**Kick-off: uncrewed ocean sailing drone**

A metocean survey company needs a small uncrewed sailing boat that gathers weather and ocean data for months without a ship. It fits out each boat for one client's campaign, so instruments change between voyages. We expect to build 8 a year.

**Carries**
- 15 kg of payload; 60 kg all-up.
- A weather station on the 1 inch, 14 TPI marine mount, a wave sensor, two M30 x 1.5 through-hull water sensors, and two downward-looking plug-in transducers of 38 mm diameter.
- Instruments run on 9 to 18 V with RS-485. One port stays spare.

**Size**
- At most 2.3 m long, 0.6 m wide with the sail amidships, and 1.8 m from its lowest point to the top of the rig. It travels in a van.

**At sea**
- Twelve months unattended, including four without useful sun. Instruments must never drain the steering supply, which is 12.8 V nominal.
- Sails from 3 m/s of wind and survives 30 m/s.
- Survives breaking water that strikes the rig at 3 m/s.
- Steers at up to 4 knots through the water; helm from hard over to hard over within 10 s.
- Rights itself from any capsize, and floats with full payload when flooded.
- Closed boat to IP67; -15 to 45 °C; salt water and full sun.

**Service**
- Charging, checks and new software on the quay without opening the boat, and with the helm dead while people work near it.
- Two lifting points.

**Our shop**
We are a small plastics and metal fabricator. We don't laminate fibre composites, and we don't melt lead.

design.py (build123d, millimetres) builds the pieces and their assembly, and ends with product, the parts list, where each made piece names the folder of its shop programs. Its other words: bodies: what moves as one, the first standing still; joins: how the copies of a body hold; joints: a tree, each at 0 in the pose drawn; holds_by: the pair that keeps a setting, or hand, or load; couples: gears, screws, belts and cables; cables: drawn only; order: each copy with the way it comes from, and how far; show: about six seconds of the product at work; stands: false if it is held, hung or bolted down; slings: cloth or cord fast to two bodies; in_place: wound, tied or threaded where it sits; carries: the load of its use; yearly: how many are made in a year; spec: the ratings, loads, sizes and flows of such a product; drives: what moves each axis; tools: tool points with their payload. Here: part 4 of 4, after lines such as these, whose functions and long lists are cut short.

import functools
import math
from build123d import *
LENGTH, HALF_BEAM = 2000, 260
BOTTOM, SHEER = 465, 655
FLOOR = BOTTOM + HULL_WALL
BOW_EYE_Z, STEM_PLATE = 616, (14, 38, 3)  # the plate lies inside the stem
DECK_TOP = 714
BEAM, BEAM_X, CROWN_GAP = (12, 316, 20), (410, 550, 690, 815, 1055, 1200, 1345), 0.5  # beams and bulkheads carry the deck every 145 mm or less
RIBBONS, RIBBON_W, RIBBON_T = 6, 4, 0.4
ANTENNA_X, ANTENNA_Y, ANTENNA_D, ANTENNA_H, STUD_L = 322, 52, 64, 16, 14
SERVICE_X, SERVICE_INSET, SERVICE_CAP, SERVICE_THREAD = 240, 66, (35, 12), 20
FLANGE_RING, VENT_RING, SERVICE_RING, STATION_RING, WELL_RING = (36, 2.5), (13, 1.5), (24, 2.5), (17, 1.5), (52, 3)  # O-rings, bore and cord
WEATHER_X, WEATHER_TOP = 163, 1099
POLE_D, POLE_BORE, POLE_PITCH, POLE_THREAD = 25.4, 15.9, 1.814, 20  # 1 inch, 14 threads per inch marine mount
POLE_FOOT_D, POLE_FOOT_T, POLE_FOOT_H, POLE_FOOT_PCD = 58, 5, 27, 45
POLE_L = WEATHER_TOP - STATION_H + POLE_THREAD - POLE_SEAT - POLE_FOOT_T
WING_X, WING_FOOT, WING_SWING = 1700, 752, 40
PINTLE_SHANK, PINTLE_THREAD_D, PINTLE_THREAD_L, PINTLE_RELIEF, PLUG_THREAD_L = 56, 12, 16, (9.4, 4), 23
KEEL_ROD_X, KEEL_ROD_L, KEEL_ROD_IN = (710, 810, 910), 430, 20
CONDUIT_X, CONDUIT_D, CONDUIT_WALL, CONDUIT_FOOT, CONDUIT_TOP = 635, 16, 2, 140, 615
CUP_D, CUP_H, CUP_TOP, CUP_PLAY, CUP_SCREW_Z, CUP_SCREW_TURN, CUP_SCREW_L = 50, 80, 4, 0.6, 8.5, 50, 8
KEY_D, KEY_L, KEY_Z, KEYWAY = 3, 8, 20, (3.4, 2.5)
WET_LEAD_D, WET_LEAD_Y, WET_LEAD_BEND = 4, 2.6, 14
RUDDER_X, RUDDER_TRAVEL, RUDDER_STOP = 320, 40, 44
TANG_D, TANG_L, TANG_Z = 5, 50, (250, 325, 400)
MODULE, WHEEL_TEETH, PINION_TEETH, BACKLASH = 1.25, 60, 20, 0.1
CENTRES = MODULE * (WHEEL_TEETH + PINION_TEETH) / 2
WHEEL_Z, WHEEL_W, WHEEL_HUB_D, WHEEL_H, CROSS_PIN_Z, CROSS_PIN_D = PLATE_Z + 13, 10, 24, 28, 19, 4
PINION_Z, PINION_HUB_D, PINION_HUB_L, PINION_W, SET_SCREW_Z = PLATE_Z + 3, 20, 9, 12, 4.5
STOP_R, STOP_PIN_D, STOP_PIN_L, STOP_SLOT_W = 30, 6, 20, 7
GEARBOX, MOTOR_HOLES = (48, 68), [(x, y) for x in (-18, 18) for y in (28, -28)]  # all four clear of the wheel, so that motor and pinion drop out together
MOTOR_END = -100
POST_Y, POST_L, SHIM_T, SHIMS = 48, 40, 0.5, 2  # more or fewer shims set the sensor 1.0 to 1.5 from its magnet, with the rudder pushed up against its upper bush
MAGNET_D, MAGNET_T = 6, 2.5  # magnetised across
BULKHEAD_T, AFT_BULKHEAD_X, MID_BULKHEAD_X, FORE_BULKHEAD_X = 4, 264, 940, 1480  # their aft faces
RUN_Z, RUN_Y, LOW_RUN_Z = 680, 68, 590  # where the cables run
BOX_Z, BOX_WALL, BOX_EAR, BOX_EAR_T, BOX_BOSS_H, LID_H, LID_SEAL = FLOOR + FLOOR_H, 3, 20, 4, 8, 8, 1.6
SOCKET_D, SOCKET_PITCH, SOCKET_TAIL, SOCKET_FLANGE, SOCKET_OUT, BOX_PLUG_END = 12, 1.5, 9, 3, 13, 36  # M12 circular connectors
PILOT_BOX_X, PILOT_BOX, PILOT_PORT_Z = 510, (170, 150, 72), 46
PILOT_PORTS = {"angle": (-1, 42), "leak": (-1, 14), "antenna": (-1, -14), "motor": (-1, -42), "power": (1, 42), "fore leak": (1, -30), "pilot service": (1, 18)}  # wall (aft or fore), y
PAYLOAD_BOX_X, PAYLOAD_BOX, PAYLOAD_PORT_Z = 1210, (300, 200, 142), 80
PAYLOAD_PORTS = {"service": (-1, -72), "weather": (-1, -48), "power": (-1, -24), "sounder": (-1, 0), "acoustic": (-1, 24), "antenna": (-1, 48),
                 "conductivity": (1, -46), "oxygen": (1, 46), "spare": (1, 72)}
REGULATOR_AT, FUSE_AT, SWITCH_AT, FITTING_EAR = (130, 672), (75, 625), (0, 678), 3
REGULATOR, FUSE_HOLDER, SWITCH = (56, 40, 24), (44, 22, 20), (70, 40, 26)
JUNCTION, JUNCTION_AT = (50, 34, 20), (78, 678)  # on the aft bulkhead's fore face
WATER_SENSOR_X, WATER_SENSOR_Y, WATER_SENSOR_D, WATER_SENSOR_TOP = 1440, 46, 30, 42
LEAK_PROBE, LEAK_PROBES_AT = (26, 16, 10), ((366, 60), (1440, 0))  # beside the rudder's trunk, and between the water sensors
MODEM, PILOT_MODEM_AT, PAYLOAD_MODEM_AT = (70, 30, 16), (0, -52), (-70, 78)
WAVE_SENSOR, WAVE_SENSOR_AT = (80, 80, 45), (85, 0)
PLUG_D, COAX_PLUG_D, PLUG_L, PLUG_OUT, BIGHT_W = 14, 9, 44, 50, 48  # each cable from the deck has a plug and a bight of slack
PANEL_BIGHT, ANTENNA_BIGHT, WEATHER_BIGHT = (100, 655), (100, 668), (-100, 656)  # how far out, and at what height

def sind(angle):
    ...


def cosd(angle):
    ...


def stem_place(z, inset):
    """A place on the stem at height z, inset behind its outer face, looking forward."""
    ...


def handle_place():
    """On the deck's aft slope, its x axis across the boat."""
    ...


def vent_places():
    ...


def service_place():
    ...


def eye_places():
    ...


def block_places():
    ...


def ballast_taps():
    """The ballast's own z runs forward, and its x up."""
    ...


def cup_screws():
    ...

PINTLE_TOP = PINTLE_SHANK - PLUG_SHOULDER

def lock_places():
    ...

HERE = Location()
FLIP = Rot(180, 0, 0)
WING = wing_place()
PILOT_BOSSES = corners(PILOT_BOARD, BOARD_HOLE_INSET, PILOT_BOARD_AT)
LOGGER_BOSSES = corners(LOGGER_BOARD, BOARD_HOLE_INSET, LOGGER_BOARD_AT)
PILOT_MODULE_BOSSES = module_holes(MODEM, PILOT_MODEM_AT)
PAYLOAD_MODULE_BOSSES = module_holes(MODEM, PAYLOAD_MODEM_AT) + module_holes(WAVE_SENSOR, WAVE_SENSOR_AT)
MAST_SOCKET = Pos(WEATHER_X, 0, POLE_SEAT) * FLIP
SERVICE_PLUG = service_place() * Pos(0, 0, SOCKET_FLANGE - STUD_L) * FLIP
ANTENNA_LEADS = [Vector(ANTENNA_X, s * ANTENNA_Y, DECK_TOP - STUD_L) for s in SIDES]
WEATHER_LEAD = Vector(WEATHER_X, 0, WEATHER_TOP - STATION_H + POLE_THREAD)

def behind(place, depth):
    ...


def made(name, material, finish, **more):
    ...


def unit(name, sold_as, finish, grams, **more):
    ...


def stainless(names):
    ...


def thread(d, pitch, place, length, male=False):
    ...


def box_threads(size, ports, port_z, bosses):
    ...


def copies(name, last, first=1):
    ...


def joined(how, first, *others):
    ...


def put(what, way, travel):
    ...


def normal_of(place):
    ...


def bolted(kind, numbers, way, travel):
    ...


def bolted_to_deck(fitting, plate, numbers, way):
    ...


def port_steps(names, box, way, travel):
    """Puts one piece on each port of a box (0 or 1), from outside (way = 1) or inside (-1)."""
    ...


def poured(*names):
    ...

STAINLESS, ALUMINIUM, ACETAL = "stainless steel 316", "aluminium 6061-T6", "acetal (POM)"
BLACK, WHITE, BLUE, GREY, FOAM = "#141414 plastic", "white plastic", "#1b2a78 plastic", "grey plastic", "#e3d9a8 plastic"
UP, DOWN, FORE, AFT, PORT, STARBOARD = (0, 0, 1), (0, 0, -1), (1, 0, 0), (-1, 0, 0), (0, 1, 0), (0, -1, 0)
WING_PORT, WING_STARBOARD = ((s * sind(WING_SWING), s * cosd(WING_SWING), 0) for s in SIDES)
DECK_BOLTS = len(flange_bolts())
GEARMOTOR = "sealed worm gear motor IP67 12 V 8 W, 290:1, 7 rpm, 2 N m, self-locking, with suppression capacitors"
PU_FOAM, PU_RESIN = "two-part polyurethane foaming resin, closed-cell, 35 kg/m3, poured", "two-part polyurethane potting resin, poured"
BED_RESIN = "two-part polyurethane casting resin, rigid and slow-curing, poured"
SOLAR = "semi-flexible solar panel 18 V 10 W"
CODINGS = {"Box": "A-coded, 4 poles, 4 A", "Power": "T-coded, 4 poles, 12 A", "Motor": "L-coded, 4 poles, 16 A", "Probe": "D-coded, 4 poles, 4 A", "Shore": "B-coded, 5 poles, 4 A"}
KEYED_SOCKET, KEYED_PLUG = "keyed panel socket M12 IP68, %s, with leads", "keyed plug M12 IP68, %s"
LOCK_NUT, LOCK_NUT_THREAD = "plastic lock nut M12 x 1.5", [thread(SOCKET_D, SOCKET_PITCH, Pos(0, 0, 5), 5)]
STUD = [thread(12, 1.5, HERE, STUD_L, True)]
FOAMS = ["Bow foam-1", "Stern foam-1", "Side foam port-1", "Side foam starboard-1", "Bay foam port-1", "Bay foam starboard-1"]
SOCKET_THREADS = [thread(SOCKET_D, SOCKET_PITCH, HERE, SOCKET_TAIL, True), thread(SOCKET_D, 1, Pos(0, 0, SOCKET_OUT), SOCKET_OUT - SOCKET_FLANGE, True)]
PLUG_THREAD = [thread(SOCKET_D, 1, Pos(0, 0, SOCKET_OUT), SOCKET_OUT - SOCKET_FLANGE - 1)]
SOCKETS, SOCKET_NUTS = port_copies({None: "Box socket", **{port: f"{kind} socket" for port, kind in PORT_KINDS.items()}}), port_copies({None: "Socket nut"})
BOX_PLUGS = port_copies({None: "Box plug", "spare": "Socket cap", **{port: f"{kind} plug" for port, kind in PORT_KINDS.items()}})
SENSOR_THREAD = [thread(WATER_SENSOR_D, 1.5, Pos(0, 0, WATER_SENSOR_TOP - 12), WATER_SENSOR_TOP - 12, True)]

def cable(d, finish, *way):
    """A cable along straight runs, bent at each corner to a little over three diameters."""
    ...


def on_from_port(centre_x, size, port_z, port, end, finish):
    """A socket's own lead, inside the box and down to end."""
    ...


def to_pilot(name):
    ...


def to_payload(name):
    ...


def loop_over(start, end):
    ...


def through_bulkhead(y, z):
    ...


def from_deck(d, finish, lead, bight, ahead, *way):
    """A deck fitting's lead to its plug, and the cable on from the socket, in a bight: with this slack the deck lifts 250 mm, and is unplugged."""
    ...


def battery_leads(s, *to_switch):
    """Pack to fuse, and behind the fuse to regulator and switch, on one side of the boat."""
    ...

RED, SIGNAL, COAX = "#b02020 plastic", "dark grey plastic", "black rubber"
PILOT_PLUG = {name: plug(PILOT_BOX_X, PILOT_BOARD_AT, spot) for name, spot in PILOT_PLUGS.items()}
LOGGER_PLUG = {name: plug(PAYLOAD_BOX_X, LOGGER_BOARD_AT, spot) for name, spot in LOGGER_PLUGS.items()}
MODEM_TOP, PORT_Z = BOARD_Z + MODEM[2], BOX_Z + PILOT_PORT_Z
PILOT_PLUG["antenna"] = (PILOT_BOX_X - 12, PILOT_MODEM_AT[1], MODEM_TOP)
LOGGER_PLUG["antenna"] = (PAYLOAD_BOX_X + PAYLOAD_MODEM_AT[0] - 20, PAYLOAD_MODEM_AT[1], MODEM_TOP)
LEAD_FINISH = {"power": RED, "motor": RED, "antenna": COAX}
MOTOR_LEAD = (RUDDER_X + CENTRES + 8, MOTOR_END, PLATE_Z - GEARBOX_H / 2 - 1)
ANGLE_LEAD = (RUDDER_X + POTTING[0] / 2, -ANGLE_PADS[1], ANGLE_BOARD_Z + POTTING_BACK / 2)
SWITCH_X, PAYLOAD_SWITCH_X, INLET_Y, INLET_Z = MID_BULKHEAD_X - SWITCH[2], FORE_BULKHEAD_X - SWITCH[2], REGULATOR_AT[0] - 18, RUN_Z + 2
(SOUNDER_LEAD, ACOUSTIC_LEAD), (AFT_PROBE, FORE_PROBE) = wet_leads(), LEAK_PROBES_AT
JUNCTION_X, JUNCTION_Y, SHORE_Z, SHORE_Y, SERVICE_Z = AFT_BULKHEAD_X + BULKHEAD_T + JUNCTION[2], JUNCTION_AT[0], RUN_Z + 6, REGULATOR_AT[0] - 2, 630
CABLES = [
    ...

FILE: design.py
    *battery_leads(-1, (MID_BULKHEAD_X - 13, -30, FUSE_AT[1]), (MID_BULKHEAD_X - 45, -30, FUSE_AT[1] + 15), *through_bulkhead(-RUN_Y - 4, RUN_Z - 6),
                   *((x, -28, RUN_Z - 6) for x in (PAYLOAD_SWITCH_X - 34, PAYLOAD_SWITCH_X))),
    cable(5, RED, (SWITCH_X, 20, RUN_Z), (PILOT_BOX_X + 160, 30, RUN_Z), *to_pilot("power")),
    cable(5, RED, (PAYLOAD_SWITCH_X, -14, RUN_Z - 6), (MID_BULKHEAD_X + 50, PAYLOAD_PORTS["power"][1], RUN_Z - 12), *to_payload("power")),
    cable(5, RED, MOTOR_LEAD, (MOTOR_LEAD[0], MOTOR_END - 24, MOTOR_LEAD[2]), (MOTOR_LEAD[0] - 11, MOTOR_END - 24, PORT_Z), *to_pilot("motor")),
    cable(4, SIGNAL, ANGLE_LEAD, (RUDDER_X + 40, *ANGLE_LEAD[1:]), (RUDDER_X + 40, 80, ANGLE_LEAD[2]), (RUDDER_X + 40, 80, PORT_Z), *to_pilot("angle")),
    cable(3.5, SIGNAL, (*AFT_PROBE, FLOOR + LEAK_PROBE[2]), (*AFT_PROBE, FLOOR + 28), *to_pilot("leak")),
    cable(3.5, SIGNAL, (*FORE_PROBE, FLOOR + LEAK_PROBE[2]), (*FORE_PROBE, RUN_Z - 12), (MID_BULKHEAD_X + 45, -4, RUN_Z - 12),
          *((x, -4, LOW_RUN_Z - 7) for x in (MID_BULKHEAD_X + 30, KEEL_ROD_X[0])), *to_pilot("fore leak")),
    cable(3.5, SIGNAL, *loop_over(PILOT_PLUG["modem"], (PILOT_PLUG["modem"][0], PILOT_MODEM_AT[1], MODEM_TOP))),
    *from_deck(3.5, COAX, ANTENNA_LEADS[1], ANTENNA_BIGHT, 120, (ANTENNA_X + 120, -80, ANTENNA_BIGHT[1]), (RUDDER_X + 26, -80, ANTENNA_BIGHT[1] - 20),
               (RUDDER_X + 26, -80, PORT_Z), (RUDDER_X + 26, PILOT_PORTS["antenna"][1], PORT_Z), to_pilot("antenna")[1]),
    *from_deck(3.5, COAX, ANTENNA_LEADS[0], ANTENNA_BIGHT, BIGHT_W, (ANTENNA_X + BIGHT_W, RUN_Y, RUN_Z), through_bulkhead(RUN_Y, RUN_Z)[1], *to_payload("antenna")),
    cable(5, SIGNAL, WEATHER_LEAD, (MAST_SOCKET * Pos(0, 0, -SOCKET_TAIL)).position),
    cable(5, SIGNAL, (MAST_SOCKET * Pos(0, 0, BOX_PLUG_END)).position, (WEATHER_X, 0, WEATHER_BIGHT[1]), (WEATHER_X, *WEATHER_BIGHT), (WEATHER_X + BIGHT_W, *WEATHER_BIGHT),
          *((x, -4, RUN_Z - 3) for x in (WEATHER_X + BIGHT_W, CONDUIT_X)), *through_bulkhead(4 - RUN_Y, RUN_Z - 4), *to_payload("weather")),
    cable(6, SIGNAL, *((SERVICE_PLUG * Pos(0, 0, BOX_PLUG_END + out)).position for out in (0, 20)), (WEATHER_X - 20, 90, WEATHER_BIGHT[1]),
          (WEATHER_X + 10, 30, RUN_Z + 3), *((x, 4, RUN_Z + 3) for x in (AFT_BULKHEAD_X - 30, JUNCTION_X + 22)), *((x, JUNCTION_Y - 18, RUN_Z + 3) for x in (JUNCTION_X + 22, JUNCTION_X))),
    cable(4, RED, *((x, JUNCTION_Y + 18, SHORE_Z) for x in (JUNCTION_X, 380)), *((x, SHORE_Y, SHORE_Z) for x in (440, MID_BULKHEAD_X - REGULATOR[2]))),
    cable(4, RED, *((x, JUNCTION_Y + 8, SHORE_Z) for x in (JUNCTION_X, 390)), *((x, -SHORE_Y, SHORE_Z) for x in (390, MID_BULKHEAD_X - REGULATOR[2]))),
    cable(5, SIGNAL, *((x, JUNCTION_Y - 4, SHORE_Z) for x in (JUNCTION_X, 345)), *((x, 8, RUN_Z - 8) for x in (345, CONDUIT_X)),
          *through_bulkhead(4 - RUN_Y, RUN_Z + 4), *to_payload("service")),
    cable(5, SIGNAL, *((JUNCTION_X - JUNCTION[2] / 2, JUNCTION_Y + 16, z) for z in (JUNCTION_AT[1] - JUNCTION[1] / 2, SERVICE_Z)), (390, JUNCTION_Y + 16, SERVICE_Z),
          *((x, PILOT_PORTS["pilot service"][1], SERVICE_Z) for x in (390, to_pilot("pilot service")[0][0])), *to_pilot("pilot service")),
    cable(WET_LEAD_D, SIGNAL, SOUNDER_LEAD[0], (*SOUNDER_LEAD[-1][:2], CONDUIT_TOP + 20), *through_bulkhead(2, LOW_RUN_Z - 5), *to_payload("sounder")),
    cable(WET_LEAD_D, SIGNAL, *ACOUSTIC_LEAD[:-1], (*ACOUSTIC_LEAD[-1][:2], CONDUIT_TOP + 30), *through_bulkhead(6, LOW_RUN_Z + 3), *to_payload("acoustic")),
    *(cable(5, SIGNAL, *((WATER_SENSOR_X, s * WATER_SENSOR_Y, z) for z in (BOTTOM + WATER_SENSOR_TOP, BOX_Z + PAYLOAD_PORT_Z)), to_payload(name)[1])
      for s, name in ((-1, "conductivity"), (1, "oxygen"))),
    *(on_from_port(PILOT_BOX_X, PILOT_BOX, PILOT_PORT_Z, port, PILOT_PLUG[name], LEAD_FINISH.get(name, SIGNAL)) for name, port in PILOT_PORTS.items()),
    *(on_from_port(PAYLOAD_BOX_X, PAYLOAD_BOX, PAYLOAD_PORT_Z, port, LOGGER_PLUG[name], LEAD_FINISH.get(name, SIGNAL)) for name, port in PAYLOAD_PORTS.items()),
    cable(3.5, SIGNAL, *((x, LOGGER_PLUG["wave"][1], BOX_Z + 38) for x in (PAYLOAD_BOX_X + WAVE_SENSOR_AT[0] - WAVE_SENSOR[0] / 2, LOGGER_PLUG["wave"][0])), LOGGER_PLUG["wave"]),
    cable(3.5, SIGNAL, *loop_over(LOGGER_PLUG["modem"], (PAYLOAD_BOX_X + PAYLOAD_MODEM_AT[0] + 22, PAYLOAD_MODEM_AT[1], MODEM_TOP))),
]

product = {
    "name": "Autonomous sailing boat",
    "yearly": 8,
    "pieces": {
        # "foam" is closed-cell EPDM sponge in the deck gasket, the panel mats and the battery pads, and rigid closed-cell PVC foam elsewhere
        **made("Hull", "ASA", BLACK), **made("Deck", "ASA", WHITE), **made("Deck gasket", "foam", "black rubber"),
        **made("Deck land", "ASA", BLACK), **made("Panel mat", "foam", "black rubber"),
        **made("Fitting plate", STAINLESS, "stainless steel"), **made("Handle plate", STAINLESS, "stainless steel"),
        **made("Stem plate", STAINLESS, "stainless steel"), **made("Eye plate", STAINLESS, "stainless steel"),
        **made("Deck beam", "ASA", WHITE), **made("Deck doubler", "ASA", WHITE), **made("Drive cleat", "PVC", GREY),
        **made("Mast doubler", "ASA", WHITE), **made("Mast frame", "ASA", WHITE), **made("Keel stem", "ASA", BLACK),
        **made("Aft bulkhead", "ABS", GREY), **made("Mid bulkhead", "ABS", GREY), **made("Fore bulkhead", "ABS", GREY),
        **made("Keel shell port", "ASA", BLACK), **made("Keel shell starboard", "ASA", BLACK), **made("Keel rib", "ASA", BLACK),
        **made("Keel post", "ASA", BLACK), **made("Keel core", "foam", FOAM), **made("Root fillet", "ASA", BLACK),
        **made("Transducer cup", "PVC", BLACK),
        **made("Ballast", "mild steel S235", "dark grey paint", threads=[thread(10, 1.5, place, KEEL_ROD_IN + 3) for place in ballast_taps()]),
        **made("Keel floor", "ASA", BLACK), **made("Backing plate", STAINLESS, "stainless steel"), **made("Conduit", "PVC", GREY),
        **made("Rudder half port", "ASA", BLACK), **made("Rudder half starboard", "ASA", BLACK), **made("Rudder stock", STAINLESS, "stainless steel"),
        **made("Rudder hinge", STAINLESS, "stainless steel"), **made("Rudder bush", ACETAL, BLACK), **made("Rudder trunk", "PVC", GREY),
        **made("Drive plate", ALUMINIUM, "anodised aluminium"), **made("Rudder wheel", "phosphor bronze", "bronze"), **made("Pinion", STAINLESS, "stainless steel"),
        **made("Wing skin port", "ASA", BLUE), **made("Wing skin starboard", "ASA", BLUE), **made("Wing core port", "foam", FOAM), **made("Wing core starboard", "foam", FOAM),
        **made("Root rib", "ASA", BLUE), **made("Tip rib", "ASA", BLUE), **made("Wing tab", "ASA", "#2f7fe0 plastic"),
        **made("Mast", ALUMINIUM, "black anodised aluminium"), **made("Mast sleeve", ALUMINIUM, "black anodised aluminium"),
        **made("Heel plug", "PVC", GREY, threads=[thread(PINTLE_THREAD_D, 1.75, Pos(0, 0, PINTLE_TOP) * FLIP, PLUG_THREAD_L - 4)]),
        **made("Pintle", STAINLESS, "stainless steel", threads=[thread(PINTLE_THREAD_D, 1.75, Pos(0, 0, PINTLE_TOP + PINTLE_THREAD_L), PINTLE_THREAD_L - PINTLE_RELIEF[1], True)]),
        **made("Mast collar", ACETAL, BLACK), **made("Well gasket", "rubber EPDM", "black rubber"), **made("Mast partner", ALUMINIUM, "anodised aluminium"),
        **made("Mast well", "PVC", GREY), **made("Mast step", "PVC", GREY), **made("Thrust pad", ACETAL, WHITE), **made("Heel bush", ACETAL, WHITE),
        **made("Weather mast", ALUMINIUM, "white paint", threads=[thread(POLE_D, POLE_PITCH, Pos(0, 0, POLE_L), POLE_THREAD, True)]),
        **made("Weather mast foot", ALUMINIUM, "white paint", threads=[thread(SOCKET_D, SOCKET_PITCH, Pos(0, 0, POLE_FOOT_T), POLE_FOOT_T)]),
        **made("Weather mast gasket", "rubber EPDM", "black rubber"),
        **made("Battery cradle", "ABS", BLACK), **made("Battery strap", "aluminium 5052-H32", "anodised aluminium"), **made("Battery pad", "foam", "black rubber"),
        **made("Box rail", "ASA", BLACK), **made("Payload floor aft", "ASA", BLACK), **made("Payload floor fore", "ASA", BLACK),
        **made("Autopilot board", "FR4", "green"), **made("Logger board", "FR4", "green"), **made("Rudder encoder board", "FR4", "green"),

        # Screws that end in a tapped hole have a locking patch of nylon (DIN 267-28), which their sizes here can't say
        **stainless({"Lid screw": "ISO7380 M4x20", "Fitting bolt": "ISO7380 M5x20", "Fitting nut": "ISO7040 M5", "Eye screw": "ISO7380 M5x20",
                     "Foot bolt": "ISO7380 M5x30", "Foot washer": "ISO7089 M5", "Foot nut": "ISO7040 M5",
                     "Bulkhead bolt": "ISO7380 M4x16", "Bulkhead washer": "ISO7089 M4", "Bulkhead nut": "ISO10511 M4",
                     "Bow nut": "ISO7040 M8", "Keel rod": f"ROD M10x{KEEL_ROD_L}", "Keel nut": "ISO7040 M10", "Rib nut": "ISO7040 M10",
                     "Hinge bolt": "ISO4762 M5x40", "Hinge nut": "ISO7040 M5", "Drive screw": "ISO4762 M4x16", "Shim": "ISO7089 M3",
                     "Collar spring washer": "DIN137 M5", "Module screw": "ISO4762 M3x8", "Cup screw": f"ISO4026 M5x{CUP_SCREW_L}",
                     "Set screw": "ISO4026 M4x6", "Board screw": "ISO4762 M3x8", "Collar screw": "ISO7380 M5x55", "Retaining screw": "ISO4762 M5x16",
                     "Strap screw": "ISO7380 M5x25", "Box screw": "ISO7380 M5x16", "Stud nut": "ISO4035 M12x1.5"}),
        # Tightened to 0.8 N m: about 750 N each, and 14 MPa under the flanges
        **unit("Deck bolt", "flanged button head screw M4 x 20, A4", "stainless steel", 2.5, material=STAINLESS, threads=[thread(4, 0.7, HERE, 20, True)]),
        **unit("Deck nut", "flanged nylon-insert lock nut M4, A4", "stainless steel", 1.5, material=STAINLESS, threads=[thread(4, 0.7, Pos(0, 0, 6), 6)]),
        # Two in series keep a rod's pull when the plastics under them creep or shrink in the cold; they are drawn flat
        **unit("Disc spring", "disc spring 23 x 10.2 x 1.25, 1.9 high", "stainless steel", 3, material="stainless spring steel 301"),
        # The swell of the pins' three grooves, 0.15 to 0.25, grips; they are drawn plain
        **stainless({name: "grooved pin ISO 8740 %g x %g" % size
                     for name, size in (("Tang", (TANG_D, TANG_L)), ("Cross pin", (CROSS_PIN_D, WHEEL_HUB_D)), ("Stop pin", (STOP_PIN_D, STOP_PIN_L)), ("Cup key", (KEY_D, KEY_L)))}),
        "Encoder magnet": {"bought": f"MAGNET {MAGNET_D}x{MAGNET_T}"},
        **{f"{name} O-ring": {"bought": "ORING %gx%g" % size, "material": "rubber EPDM"}
           for name, size in (("Sensor", FLANGE_RING), ("Antenna", FLANGE_RING), ("Vent", VENT_RING), ("Station", STATION_RING), ("Service", SERVICE_RING), ("Well", WELL_RING))},
        **unit("Sealing washer", "bonded sealing washer M5", "black rubber", 0.3, material="rubber EPDM"),
        **{name: piece for kind, coding in CODINGS.items() for name, piece in {
            **unit(f"{kind} socket", KEYED_SOCKET % coding, "nickel", 12, threads=SOCKET_THREADS),
            **unit(f"{kind} plug", KEYED_PLUG % coding, BLACK, 12, threads=PLUG_THREAD)}.items()},
        **unit("Mast socket", "keyed panel socket M12 IP68, A-coded, 4 poles, with a lead and a 9 mm plug", "nickel", 25, threads=SOCKET_THREADS),
        **unit("Wet socket", "underwater bulkhead socket M12, 4 poles, 5 A, with lead", "black rubber", 20, threads=SOCKET_THREADS[:1]),
        **unit("Coax socket", "sealed coaxial panel socket, 50 ohm, with lead", "nickel", 14, threads=SOCKET_THREADS),
        **unit("Socket nut", LOCK_NUT, BLACK, 1, threads=LOCK_NUT_THREAD), **unit("Wet socket nut", LOCK_NUT, BLACK, 1, threads=LOCK_NUT_THREAD),
        **unit("Weather plug", KEYED_PLUG % CODINGS["Box"], BLACK, 12, threads=PLUG_THREAD),
        **unit("Service plug", "keyed plug M12 IP68, 8 poles, 2 A", BLACK, 12, threads=PLUG_THREAD),
        **unit("Coax plug", "sealed coaxial plug, 50 ohm", "nickel", 14, threads=PLUG_THREAD), **unit("Socket cap", "sealing cap M12", BLACK, 2, threads=PLUG_THREAD),
        **unit("Service socket", "feed-through socket M20 IP68, 8 poles, 2 A, with screw cap", BLACK, 30,
               threads=[thread(SERVICE_THREAD, 1.5, HERE, STUD_L, True), thread(SOCKET_D, 1, Pos(0, 0, -STUD_L), SOCKET_OUT - SOCKET_FLANGE, True)]),
        **unit("Service nut", "plastic lock nut M20 x 1.5", BLACK, 2, threads=[thread(SERVICE_THREAD, 1.5, Pos(0, 0, 6), 6)]),
        **unit("Panel plug", "in-line plug and socket IP67, 2 poles, 5 A", BLACK, 12), **unit("Antenna plug", "sealed in-line plug and socket SMA, 50 ohm", "nickel", 9),
        **unit("Grommet", "rubber grommet for a 30 mm hole", "black rubber", 4, material="rubber EPDM"),
        **unit("Lead grommet", "sealing grommet for a 20 mm hole", "black rubber", 2, material="rubber EPDM"),
        # 39 litres: swamped, the boat floats with its full payload and its antennas dry
        **unit("Bow foam", PU_FOAM, FOAM, 440, material="foam"), **unit("Stern foam", PU_FOAM, FOAM, 280, material="foam"),
        **unit("Side foam port", PU_FOAM + " to port", FOAM, 250, material="foam"), **unit("Side foam starboard", PU_FOAM + " to starboard", FOAM, 250, material="foam"),
        **unit("Bay foam port", PU_FOAM + " to port in the bay", FOAM, 70, material="foam"), **unit("Bay foam starboard", PU_FOAM + " to starboard in the bay", FOAM, 70, material="foam"),
        **unit("Ballast bed", BED_RESIN, BLACK, 2900, material="resin"), **unit("Encoder potting", PU_RESIN, BLACK, 24, material="TPU"),
        **unit("Lip seal", "shaft seal DIN 3760 12 x 22 x 7", "black rubber", 3, material="rubber NBR"),
        **unit("Spacer", "hexagon spacer M3 x 40, male and female", "stainless steel", 8, material=STAINLESS, threads=[thread(3, 0.5, HERE, 6, True), thread(3, 0.5, Pos(0, 0, POST_L), 8)]),
        **unit("Bow eye", "eye bolt M8", "stainless steel", 50, material=STAINLESS, threads=[thread(8, 1.25, HERE, 20, True)]),
        **unit("Pad eye", "forged pad eye 5 mm, working load 3 kN", "stainless steel", 21, material=STAINLESS),
        **unit("Handle", "bridge handle, glass-filled nylon, 156 long, 2 kN", BLACK, 65, material="PA6-GF30"),
        **unit("Sheet block", "closed cheek block for 4 mm line, working load 2 kN", BLACK, 18),
        **unit("Port sheet", "braided HMPE rope 4 mm, spliced, port", "#b9a6a6 plastic", 7, material="fabric"),
        **unit("Starboard sheet", "braided HMPE rope 4 mm, spliced, starboard", "#b9a6a6 plastic", 7, material="fabric"),
        **unit("Port tether", "braided HMPE cord 4 mm, spliced, with a tail, port", "#b9a6a6 plastic", 4, material="fabric"),
        **unit("Starboard tether", "braided HMPE cord 4 mm, spliced, with a tail, starboard", "#b9a6a6 plastic", 4, material="fabric"),
        **unit("Port cord", "marine shock cord 8 mm, doubled and seized, port", "#d2d0d4 plastic", 55, material="fabric"),
        **unit("Starboard cord", "marine shock cord 8 mm, doubled and seized, starboard", "#d2d0d4 plastic", 55, material="fabric"),
        **unit("Rudder gearmotor", GEARMOTOR, "black paint", 420, threads=[thread(4, 0.7, Pos(x, y), 13) for x, y in MOTOR_HOLES]),
        **unit("Gearmotor shaft", GEARMOTOR, "steel", 18),
        **unit("Solar panel", SOLAR, "#4b4d63 plastic", 330), **unit("Bus ribbon", SOLAR, "#c9cbd8 plastic", 1),
        **unit("Antenna", "Iridium and GNSS antenna, M12 stud", WHITE, 90, threads=STUD),
        **unit("Vent", "membrane vent M12 x 1.5", "light grey plastic", 4, threads=STUD),
        **unit("Weather station", "ultrasonic weather station 12 V 0.7 W, 1 inch 14 TPI mount", WHITE, 300, threads=[thread(POLE_D, POLE_PITCH, Pos(0, 0, POLE_THREAD), POLE_THREAD)]),
        **unit("Autopilot battery", "LiFePO4 battery 12.8 V 20 Ah 256 Wh, with protection board and thermistor", "#2b3f63 plastic", 2700),
        **unit("Payload battery", "lithium-ion battery 14.4 V 28 Ah 400 Wh, with protection board and thermistor", "#2b3f63 plastic", 2600),
        **unit("Autopilot regulator", "potted MPPT solar charge regulator 2 A, for four LiFePO4 cells", BLACK, 95),
        **unit("Payload regulator", "potted MPPT solar charge regulator 2 A, for four lithium-ion cells", BLACK, 95),
        **unit("Service junction", "potted junction box with two Schottky blocking diodes, 5 A 45 V", BLACK, 50),
        **unit("Fuse holder", "sealed fuse holder with 5 A fuse", BLACK, 25),
        **unit("Main switch", "magnet-operated latching main switch, one circuit, 10 A, up to 32 V", "#c0281e plastic", 80),

        **unit("Autopilot box", "polycarbonate box IP67 170 x 150 x 72", "light grey plastic", 290, material="PC", threads=box_threads(PILOT_BOX, PILOT_PORTS, PILOT_PORT_Z, PILOT_BOSSES + PILOT_MODULE_BOSSES)),
        **unit("Payload box", "polycarbonate box IP67 300 x 200 x 142", "light grey plastic", 810, material="PC", threads=box_threads(PAYLOAD_BOX, PAYLOAD_PORTS, PAYLOAD_PORT_Z, LOGGER_BOSSES + PAYLOAD_MODULE_BOSSES)),
        **unit("Autopilot lid", "box lid 170 x 150", "clear", 105, material="PC"), **unit("Payload lid", "box lid 300 x 200", "clear", 235, material="PC"),
        **unit("Autopilot lid seal", "lid gasket 170 x 150", "black rubber", 6, material="silicone"), **unit("Payload lid seal", "lid gasket 300 x 200", "black rubber", 8, material="silicone"),
        **unit("Satellite modem", "Iridium short-burst modem with GNSS receiver, 5 V 0.5 W, 1.5 A in bursts", "aluminium", 60),
        **unit("Payload modem", "Iridium modem with GNSS receiver, 12 V 0.5 W, 0.6 A in bursts", "aluminium", 80),
        **unit("Wave sensor", "inertial wave sensor 12 V 0.5 W", "aluminium", 420),
        **unit("Leak probe", "leak probe", "#c0281e plastic", 8),
        **unit("Echo sounder", "keyed plug-in echo sounder 12 V 0.5 W", BLACK, 260), **unit("Acoustic modem", "keyed plug-in acoustic modem 12 V 0.5 W, 1.4 A while it sends", BLACK, 260),
        **unit("Oxygen sensor", "oxygen optode 12 V 0.2 W, M30 through-hull", BLACK, 220, threads=SENSOR_THREAD),
        **unit("Conductivity sensor", "conductivity and temperature sensor 12 V 0.2 W, M30 through-hull", BLACK, 240, threads=SENSOR_THREAD),
        **unit("Sensor nut", "plastic nut M30 x 1.5", BLACK, 8, threads=[thread(WATER_SENSOR_D, 1.5, Pos(0, 0, 10), 10)]),
    },
    "bodies": {
        "hull": ["Hull-1"],
        "wing": ["Mast-1", "Mast sleeve-1", "Heel plug-1", "Pintle-1", "Root rib-1", "Tip rib-1", "Wing tab-1", "Wing core port-1", "Wing core starboard-1",
                 "Wing skin port-1", "Wing skin starboard-1", "Pad eye-5", "Eye plate-1", *copies("Eye screw", 2)],
        "rudder": ["Rudder stock-1", "Rudder half port-1", "Rudder half starboard-1", *copies("Tang", 3), "Rudder wheel-1", "Cross pin-1", "Stop pin-1", "Encoder magnet-1"],
        "pinion": ["Gearmotor shaft-1", "Pinion-1", "Set screw-1"],
    },
    "joins": [
        *joined("glue", "Hull-1", "Aft bulkhead-1", "Mid bulkhead-1", "Fore bulkhead-1", "Keel rib-1", "Rudder trunk-1", "Mast step-1", *copies("Leak probe", 2), *copies("Keel floor", 3),
                *copies("Box rail", 2), "Payload floor aft-1", "Payload floor fore-1", *copies("Root fillet", 2), "Deck land-1", "Deck gasket-1", *copies("Mast frame", 2), *FOAMS),
        *joined("glue", "Deck-1", *copies("Deck beam", len(BEAM_X)), "Deck doubler-1", "Mast doubler-1", *copies("Panel mat", 3)),
        *joined("glue", "Aft bulkhead-1", "Stern foam-1", "Drive cleat-1"), *joined("glue", "Mid bulkhead-1", *FOAMS[2:]), *joined("glue", "Fore bulkhead-1", "Bow foam-1", *FOAMS[4:]),
        # The keel rods are sealed in the hull with polyurethane, and the cables in the conduit
        ["Ballast bed-1", "Ballast-1", "glue"], ["Keel shell port-1", "Root fillet-1", "glue"], ["Keel shell starboard-1", "Root fillet-2", "glue"],
        *(join for side in ("port", "starboard") for join in (
            *joined("glue", f"Keel shell {side}-1", "Hull-1", "Keel rib-1", "Keel post-1", "Keel stem-1", "Keel core-1", "Ballast bed-1", *copies("Transducer cup", 2)),
            *joined("glue", f"Wing core {side}-1", "Mast-1", "Root rib-1", "Tip rib-1", f"Wing skin {side}-1"),
            *joined("glue", f"Wing skin {side}-1", "Root rib-1", "Tip rib-1"),
            *joined("glue", "Rudder stock-1", f"Rudder half {side}-1"))),
        *(["%s port-1" % name, "%s starboard-1" % name, "glue"] for name in ("Keel shell", "Wing skin", "Wing core", "Rudder half")),
        *joined("glue", "Keel rib-1", "Conduit-1", "Keel core-1", "Keel stem-1"), *([f"Transducer cup-{k}", f"Cup key-{k}", "press"] for k in (1, 2)),
        *joined("glue", "Mast-1", "Root rib-1", "Mast sleeve-1", "Heel plug-1"), *joined("glue", "Wing skin port-1", "Wing tab-1"),
        ["Root rib-1", "Eye plate-1", "glue"], ["Rudder encoder board-1", "Encoder potting-1", "glue"],
        *joined("glue", "Mast well-1", "Mast step-1", *copies("Mast frame", 2)), *joined("press", "Mast step-1", "Heel bush-1"),
        *joined("press", "Rudder stock-1", *copies("Tang", 3), "Cross pin-1"), *joined("glue", "Rudder stock-1", "Encoder magnet-1"),
        *joined("press", "Rudder wheel-1", "Cross pin-1", "Stop pin-1"),
        ["Rudder hinge-1", "Rudder bush-1", "press"], ["Rudder hinge-2", "Rudder bush-2", "press"], *joined("press", "Rudder trunk-1", "Rudder bush-3", *copies("Lip seal", 2)),
        # These are screwed, and bedded in polyurethane sealant
        *joined("glue", "Deck-1", *copies("Pad eye", 4), *copies("Sheet block", 2), *copies("Fitting plate", 6), "Handle-1", "Handle plate-1"),
        ["Hull-1", "Bow eye-1", "glue"], ["Root rib-1", "Pad eye-5", "glue"],
        *([f"Panel mat-{k}", f"Solar panel-{k}", "glue"] for k in (1, 2, 3)), *joined("glue", "Weather mast foot-1", "Weather mast-1"),
        *([f"Solar panel-{k // RIBBONS + 1}", f"Bus ribbon-{k + 1}", "glue"] for k in range(3 * RIBBONS)),  # laminated in by the panel's maker
        *([f"Battery strap-{k}", f"Battery pad-{k}", "glue"] for k in (1, 2)),
        ["Pad eye-1", "Port cord-1", "tie"], ["Pad eye-2", "Starboard cord-1", "tie"],
        ["Port cord-1", "Port sheet-1", "tie"], ["Starboard cord-1", "Starboard sheet-1", "tie"],
        ["Pad eye-3", "Port tether-1", "tie"], ["Pad eye-4", "Starboard tether-1", "tie"],
        ["Port tether-1", "Port sheet-1", "tie"], ["Starboard tether-1", "Starboard sheet-1", "tie"],
    ],
    "joints": [
        {"name": "wing", "type": "hinge", "on": "hull", "moves": "wing", "at": [WING_X, 0, DECK_TOP], "axis": UP, "range": [0, 2 * WING_SWING], "holds_by": "load"},  # the wind, against a sheet
        {"name": "rudder", "type": "hinge", "on": "hull", "moves": "rudder", "at": [RUDDER_X, 0, BOTTOM], "axis": UP, "range": [-RUDDER_TRAVEL, RUDDER_TRAVEL]},
        {"name": "pinion", "type": "hinge", "on": "hull", "moves": "pinion", "at": [RUDDER_X + CENTRES, 0, PINION_Z], "axis": UP},
    ],
    "couples": [{"follows": "pinion", "drive": "rudder", "ratio": -WHEEL_TEETH / PINION_TEETH, "between": ["Pinion-1", "Rudder wheel-1"]}],
    "slings": [["Port sheet-1", "hull", "wing"], ["Starboard sheet-1", "hull", "wing"]],
    # 2 N m and 7 rpm at the gearmotor, through 3:1 at 90%; the peak is at the bridge's limit of 2 A; the worm holds the rudder without current
    "drives": [{"joint": "rudder", "by": ["Rudder gearmotor-1", "Gearmotor shaft-1"], "rated": 5.4, "peak": 15, "speed": 14}],
    "tools": [{"on": "Payload box-1", "at": [PAYLOAD_BOX_X, 0, BOX_Z + BOX_WALL], "payload_kg": 15}],
    "stands": False,  # it floats, and ashore it needs a cradle
    "cables": CABLES,
    # The harness is laid once the boxes are in, and the deck's leads are plugged in just before the deck goes down; only the plugs are listed
    "order": [
        {"put": ["Hull-1"]},
        {"group": "keel", "steps": [
            {"put": ["Ballast-1"]}, put(copies("Keel rod", 3), UP, 30), put(copies("Rib nut", 3), UP, 110), put(copies("Backing plate", 6, 4), UP, 100),
            put("Keel core-1", STARBOARD, 40), put("Keel rib-1", UP, 100), put("Conduit-1", UP, 340), put("Keel stem-1", DOWN, 20), put("Keel shell starboard-1", STARBOARD, 80),
            *(step for k in (1, 2) for step in (
                {"group": f"cup {k}", "steps": [{"put": [f"Transducer cup-{k}"]}, put(f"Wet socket-{k}", DOWN, 90), put(f"Wet socket nut-{k}", UP, 10), put(f"Cup key-{k}", FORE, 15)]},
                put(f"@cup {k}", PORT, 60))),
            put("Keel post-1", PORT, 60), put("Keel shell port-1", PORT, 80), *poured("Ballast bed-1")]},
        put("@keel", DOWN, 170), put(copies("Keel floor", 3), UP, 220), put(copies("Backing plate", 3), UP, 180),
        put(copies("Disc spring", 3), UP, 180), put(copies("Disc spring", 6, 4), UP, 180), put(copies("Keel nut", 3), UP, 180),
        put("Root fillet-1", PORT, 40), put("Root fillet-2", STARBOARD, 40),
        put("Bow eye-1", normal_of(stem_place(BOW_EYE_Z, 0)), 60),
        *(put(name, normal_of(behind(stem_place(BOW_EYE_Z, 0), 0)), 30) for name in ("Stem plate-1", "Bow nut-1")),
        put(["Aft bulkhead-1", "Mid bulkhead-1", "Fore bulkhead-1"], UP, 200), put(copies("Leak probe", 2), UP, 200),
        {"group": "step", "steps": [{"put": ["Mast step-1"]}, put("Thrust pad-1", UP, 60), put("Heel bush-1", UP, 60), put("Mast well-1", UP, 30)]},
        put("@step", UP, 200), put(copies("Mast frame", 2), UP, 200), *poured(*FOAMS),  # the deck, laid on dry with its partner, holds the well while step and frames cure
        {"group": "upper hinge", "steps": [{"put": ["Rudder hinge-2"]}, put("Rudder bush-2", DOWN, 30)]},
        put("@upper hinge", AFT, 60), put(copies("Hinge bolt", 4, 3), PORT, 50), put(copies("Hinge nut", 4, 3), STARBOARD, 20),
        {"group": "rudder", "steps": [
            {"put": ["Rudder stock-1"]}, put(copies("Tang", 3), AFT, 20), put("Encoder magnet-1", UP, 10),
            put("Rudder half port-1", PORT, 20), put("Rudder half starboard-1", STARBOARD, 20)]},
        put("@rudder", DOWN, 230),
        {"group": "lower hinge", "steps": [{"put": ["Rudder hinge-1"]}, put("Rudder bush-1", UP, 30)]},
        put("@lower hinge", DOWN, 140), put(copies("Hinge bolt", 2), PORT, 50), put(copies("Hinge nut", 2), STARBOARD, 20),
        {"group": "trunk", "steps": [{"put": ["Rudder trunk-1"]}, put("Rudder bush-3", UP, 50), put("Lip seal-1", UP, 30), put("Lip seal-2", UP, 30)]},
        put("@trunk", UP, 200),
        {"group": "drive", "steps": [
            {"put": ["Rudder gearmotor-1", "Gearmotor shaft-1"]}, put("Pinion-1", UP, 30), put("Set screw-1", (cosd(180 / PINION_TEETH), sind(180 / PINION_TEETH), 0), 15),
            put("Drive plate-1", UP, 40), put("Drive cleat-1", DOWN, 20), put(copies("Drive screw", 10, 5), UP, 30)]},
        put("@drive", UP, 150), put(copies("Drive screw", 4), UP, 60), put(copies("Grommet", 4), AFT, 20),
        {"group": "wheel", "steps": [{"put": ["Rudder wheel-1"]}, put("Stop pin-1", DOWN, 20)]},
        put("@wheel", UP, 60), put("Cross pin-1", FORE, 40), put(copies("Shim", 2), UP, 10), put(copies("Shim", 4, 3), UP, 10), put(copies("Spacer", 2), UP, 30),
        {"group": "encoder", "steps": [{"put": ["Rudder encoder board-1"]}, *poured("Encoder potting-1")]}, put("@encoder", UP, 30), put(copies("Board screw", 2), UP, 20),
        put(["Autopilot regulator-1", "Payload regulator-1", *copies("Fuse holder", 2), *copies("Main switch", 2)], AFT, 30), *bolted("Bulkhead", (*range(1, 11), 13, 14), AFT, 60),
        put("Service junction-1", FORE, 15), *bolted("Bulkhead", (11, 12), FORE, 25),
        put(copies("Sensor O-ring", 2), DOWN, 20), put(["Oxygen sensor-1", "Conductivity sensor-1"], DOWN, 60), {"put": copies("Sensor nut", 2), "path": [[0, 0, 60], [-20, 0, 0], [0, 0, 200]]},  # under the payload's switch
        {"put": copies("Battery cradle", 2), "path": [[0, 0, 20], [-30, 0, 0], [0, 0, 200]]}, put(["Autopilot battery-1", "Payload battery-1"], UP, 210),
        *(step for k in (1, 2) for step in (
            {"group": f"strap {k}", "steps": [{"put": [f"Battery strap-{k}"]}, put(f"Battery pad-{k}", DOWN, 110)]},
            {"put": [f"@strap {k}"], "path": [[0, 0, 100], [-20, 0, 0], [0, 0, 110]]})),
        put(copies("Strap screw", 4), UP, 30),
        {"group": "autopilot", "steps": [
            {"put": ["Autopilot box-1"]}, *port_steps(SOCKETS, 0, 1, 20), *port_steps(SOCKET_NUTS, 0, -1, 15),
            put(["Autopilot board-1", "Satellite modem-1"], UP, 80), put([*copies("Board screw", 6, 3), *copies("Module screw", 4)], UP, 80),
            put("Autopilot lid seal-1", UP, 20), put("Autopilot lid-1", UP, 20), put(copies("Lid screw", 4), UP, 30),
            put(copies("Box rail", 2), DOWN, 20), put(copies("Box screw", 4), UP, 90)]},
        {"group": "payload", "steps": [
            {"put": ["Payload box-1"]}, *port_steps(SOCKETS, 1, 1, 20), *port_steps(SOCKET_NUTS, 1, -1, 15),
            put(["Logger board-1", "Payload modem-1", "Wave sensor-1"], UP, 150), put([*copies("Board screw", 10, 7), *copies("Module screw", 12, 5)], UP, 150),
            put("Payload lid seal-1", UP, 20), put("Payload lid-1", UP, 20), put(copies("Lid screw", 8, 5), UP, 30),
            put(["Payload floor aft-1", "Payload floor fore-1"], DOWN, 20), put(copies("Box screw", 8, 5), UP, 60)]},
        put("@autopilot", UP, 200), put("@payload", UP, 200),  # each box holds its rails or floors in place while their glue cures
        *({"put": [name], "path": [[-12, 0, 0], [0, 100 - y, 0], [0, 0, 150]]} for name, (wall, y) in reversed(list(zip(BOX_PLUGS, PILOT_PORTS.values()))) if wall < 0),
        port_steps(BOX_PLUGS, 0, 1, 15)[0], *port_steps(BOX_PLUGS, 1, 1, 15),
        put(["Deck land-1", "Deck gasket-1", *copies("Panel plug", 3), *copies("Antenna plug", 2)], UP, 80),
        {"group": "deck", "steps": [
            {"put": ["Deck-1"]}, put([*copies("Deck beam", len(BEAM_X)), "Deck doubler-1", "Mast doubler-1"], DOWN, 70), put([*copies("Lead grommet", 3), *copies("Panel mat", 3)], UP, 20),
            *(put([f"Solar panel-{k + 1}", *copies("Bus ribbon", (k + 1) * RIBBONS, k * RIBBONS + 1)], UP, 30) for k in range(3)),
            put(copies("Antenna O-ring", 2), UP, 10), put(copies("Antenna", 2), UP, 30), put(copies("Stud nut", 2), DOWN, 30),
            *(step for k, place in enumerate(vent_places(), 1) for step in (
                put(f"Vent O-ring-{k}", normal_of(place), 10), put(f"Vent-{k}", normal_of(place), 30), put(f"Stud nut-{k + 2}", normal_of(place * FLIP), 20))),
            *(put(name, normal_of(service_place()), 40) for name in ("Service O-ring-1", "Service socket-1")),
            *(put(name, normal_of(SERVICE_PLUG), 25) for name in ("Service nut-1", "Service plug-1")),
            *(step for k, (name, place) in enumerate(zip([*copies("Pad eye", 4), *copies("Sheet block", 2)], [*eye_places(), *block_places()]), 1)
              for step in bolted_to_deck(name, f"Fitting plate-{k}", (2 * k - 1, 2 * k), normal_of(place))),
            *bolted_to_deck("Handle-1", "Handle plate-1", range(13, 17), normal_of(handle_place())), put("Weather mast gasket-1", UP, 20),
            {"group": "foot", "steps": [{"put": ["Weather mast foot-1"]}, put("Mast socket-1", DOWN, 20)]},
            put("@foot", UP, 40), put(copies("Sealing washer", 19, 17), UP, 25), *bolted("Foot", (1, 2, 3), UP, 35), put("Weather plug-1", DOWN, 20),
            {"group": "pole", "steps": [{"put": ["Weather mast-1"]}, put("Station O-ring-1", UP, 10), put("Weather station-1", UP, 40)]}, put("@pole", UP, 40),
            put("Mast collar-1", UP, 40), put("Well gasket-1", DOWN, 30),
            {"group": "partner", "steps": [{"put": ["Mast partner-1"]}, put("Well O-ring-1", DOWN, 20)]}, put("@partner", DOWN, 30),
            put(copies("Collar spring washer", 4), UP, 10), put(copies("Collar screw", 4), UP, 65)]},
        put("@deck", UP, 80), put(copies("Deck bolt", DECK_BOLTS), UP, 30),
        put(copies("Deck nut", DECK_BOLTS - 1), DOWN, 200), {"put": [f"Deck nut-{DECK_BOLTS}"], "path": [[0, 0, -12], [40, 0, 0]]},  # the last stands over the bow eye
        {"group": "wing", "steps": [
            {"put": ["Mast-1"]}, put("Root rib-1", DOWN, 260), put("Mast sleeve-1", DOWN, 250), put("Heel plug-1", DOWN, 90), put("Pintle-1", DOWN, 80), put("Eye plate-1", UP, 20),
            put("Wing core port-1", WING_PORT, 60), put("Wing core starboard-1", WING_STARBOARD, 60),
            put("Wing skin port-1", WING_PORT, 60), put("Wing skin starboard-1", WING_STARBOARD, 60), put("Tip rib-1", UP, 20), put("Wing tab-1", WING_PORT, 20),
            put("Pad eye-5", DOWN, 20), put(copies("Eye screw", 2), DOWN, 20)]},
        put("@wing", UP, 270), *(put(f"Retaining screw-{k + 1}", normal_of(place), 30) for k, place in enumerate(lock_places())),
        *({"put": [f"{side} {line}-1"], "in_place": "tied"} for line in ("cord", "tether", "sheet") for side in ("Port", "Starboard")),
        put(["Echo sounder-1", "Acoustic modem-1"], DOWN, 80), *(put([f"Cup screw-{k + 1}", f"Cup screw-{k + 3}"], normal_of(place), 15) for k, place in enumerate(cup_screws())),
    ],
    "show": [{"move": {"rudder": 35}, "seconds": 1.2}, {"move": {"wing": 2 * WING_SWING}, "seconds": 1.4}, {"move": {"rudder": -35}, "seconds": 1.8},
             {"move": {"wing": 0}, "seconds": 1.4}, {"move": {"rudder": 0}, "seconds": 0.8}],
    "carries": [{"on": ["Payload box-1"], "newtons": 150}],
    "spec": {"grams": 60000, "size": [LENGTH, None, None], "volts": 12.8, "ip": 67, "use": "sea, outdoor, wet", "celsius": [-15, 45],
             # the wind on the wing's centre of area at 30 m/s, and the water on the rudder at 4 knots
             "loads": [{"on": "Mast-1", "newtons": 210, "way": WING_PORT, "at": list((WING * Pos(-277, 0, 375)).position)},
                       {"joint": "rudder", "newton_metres": 3}]},
}
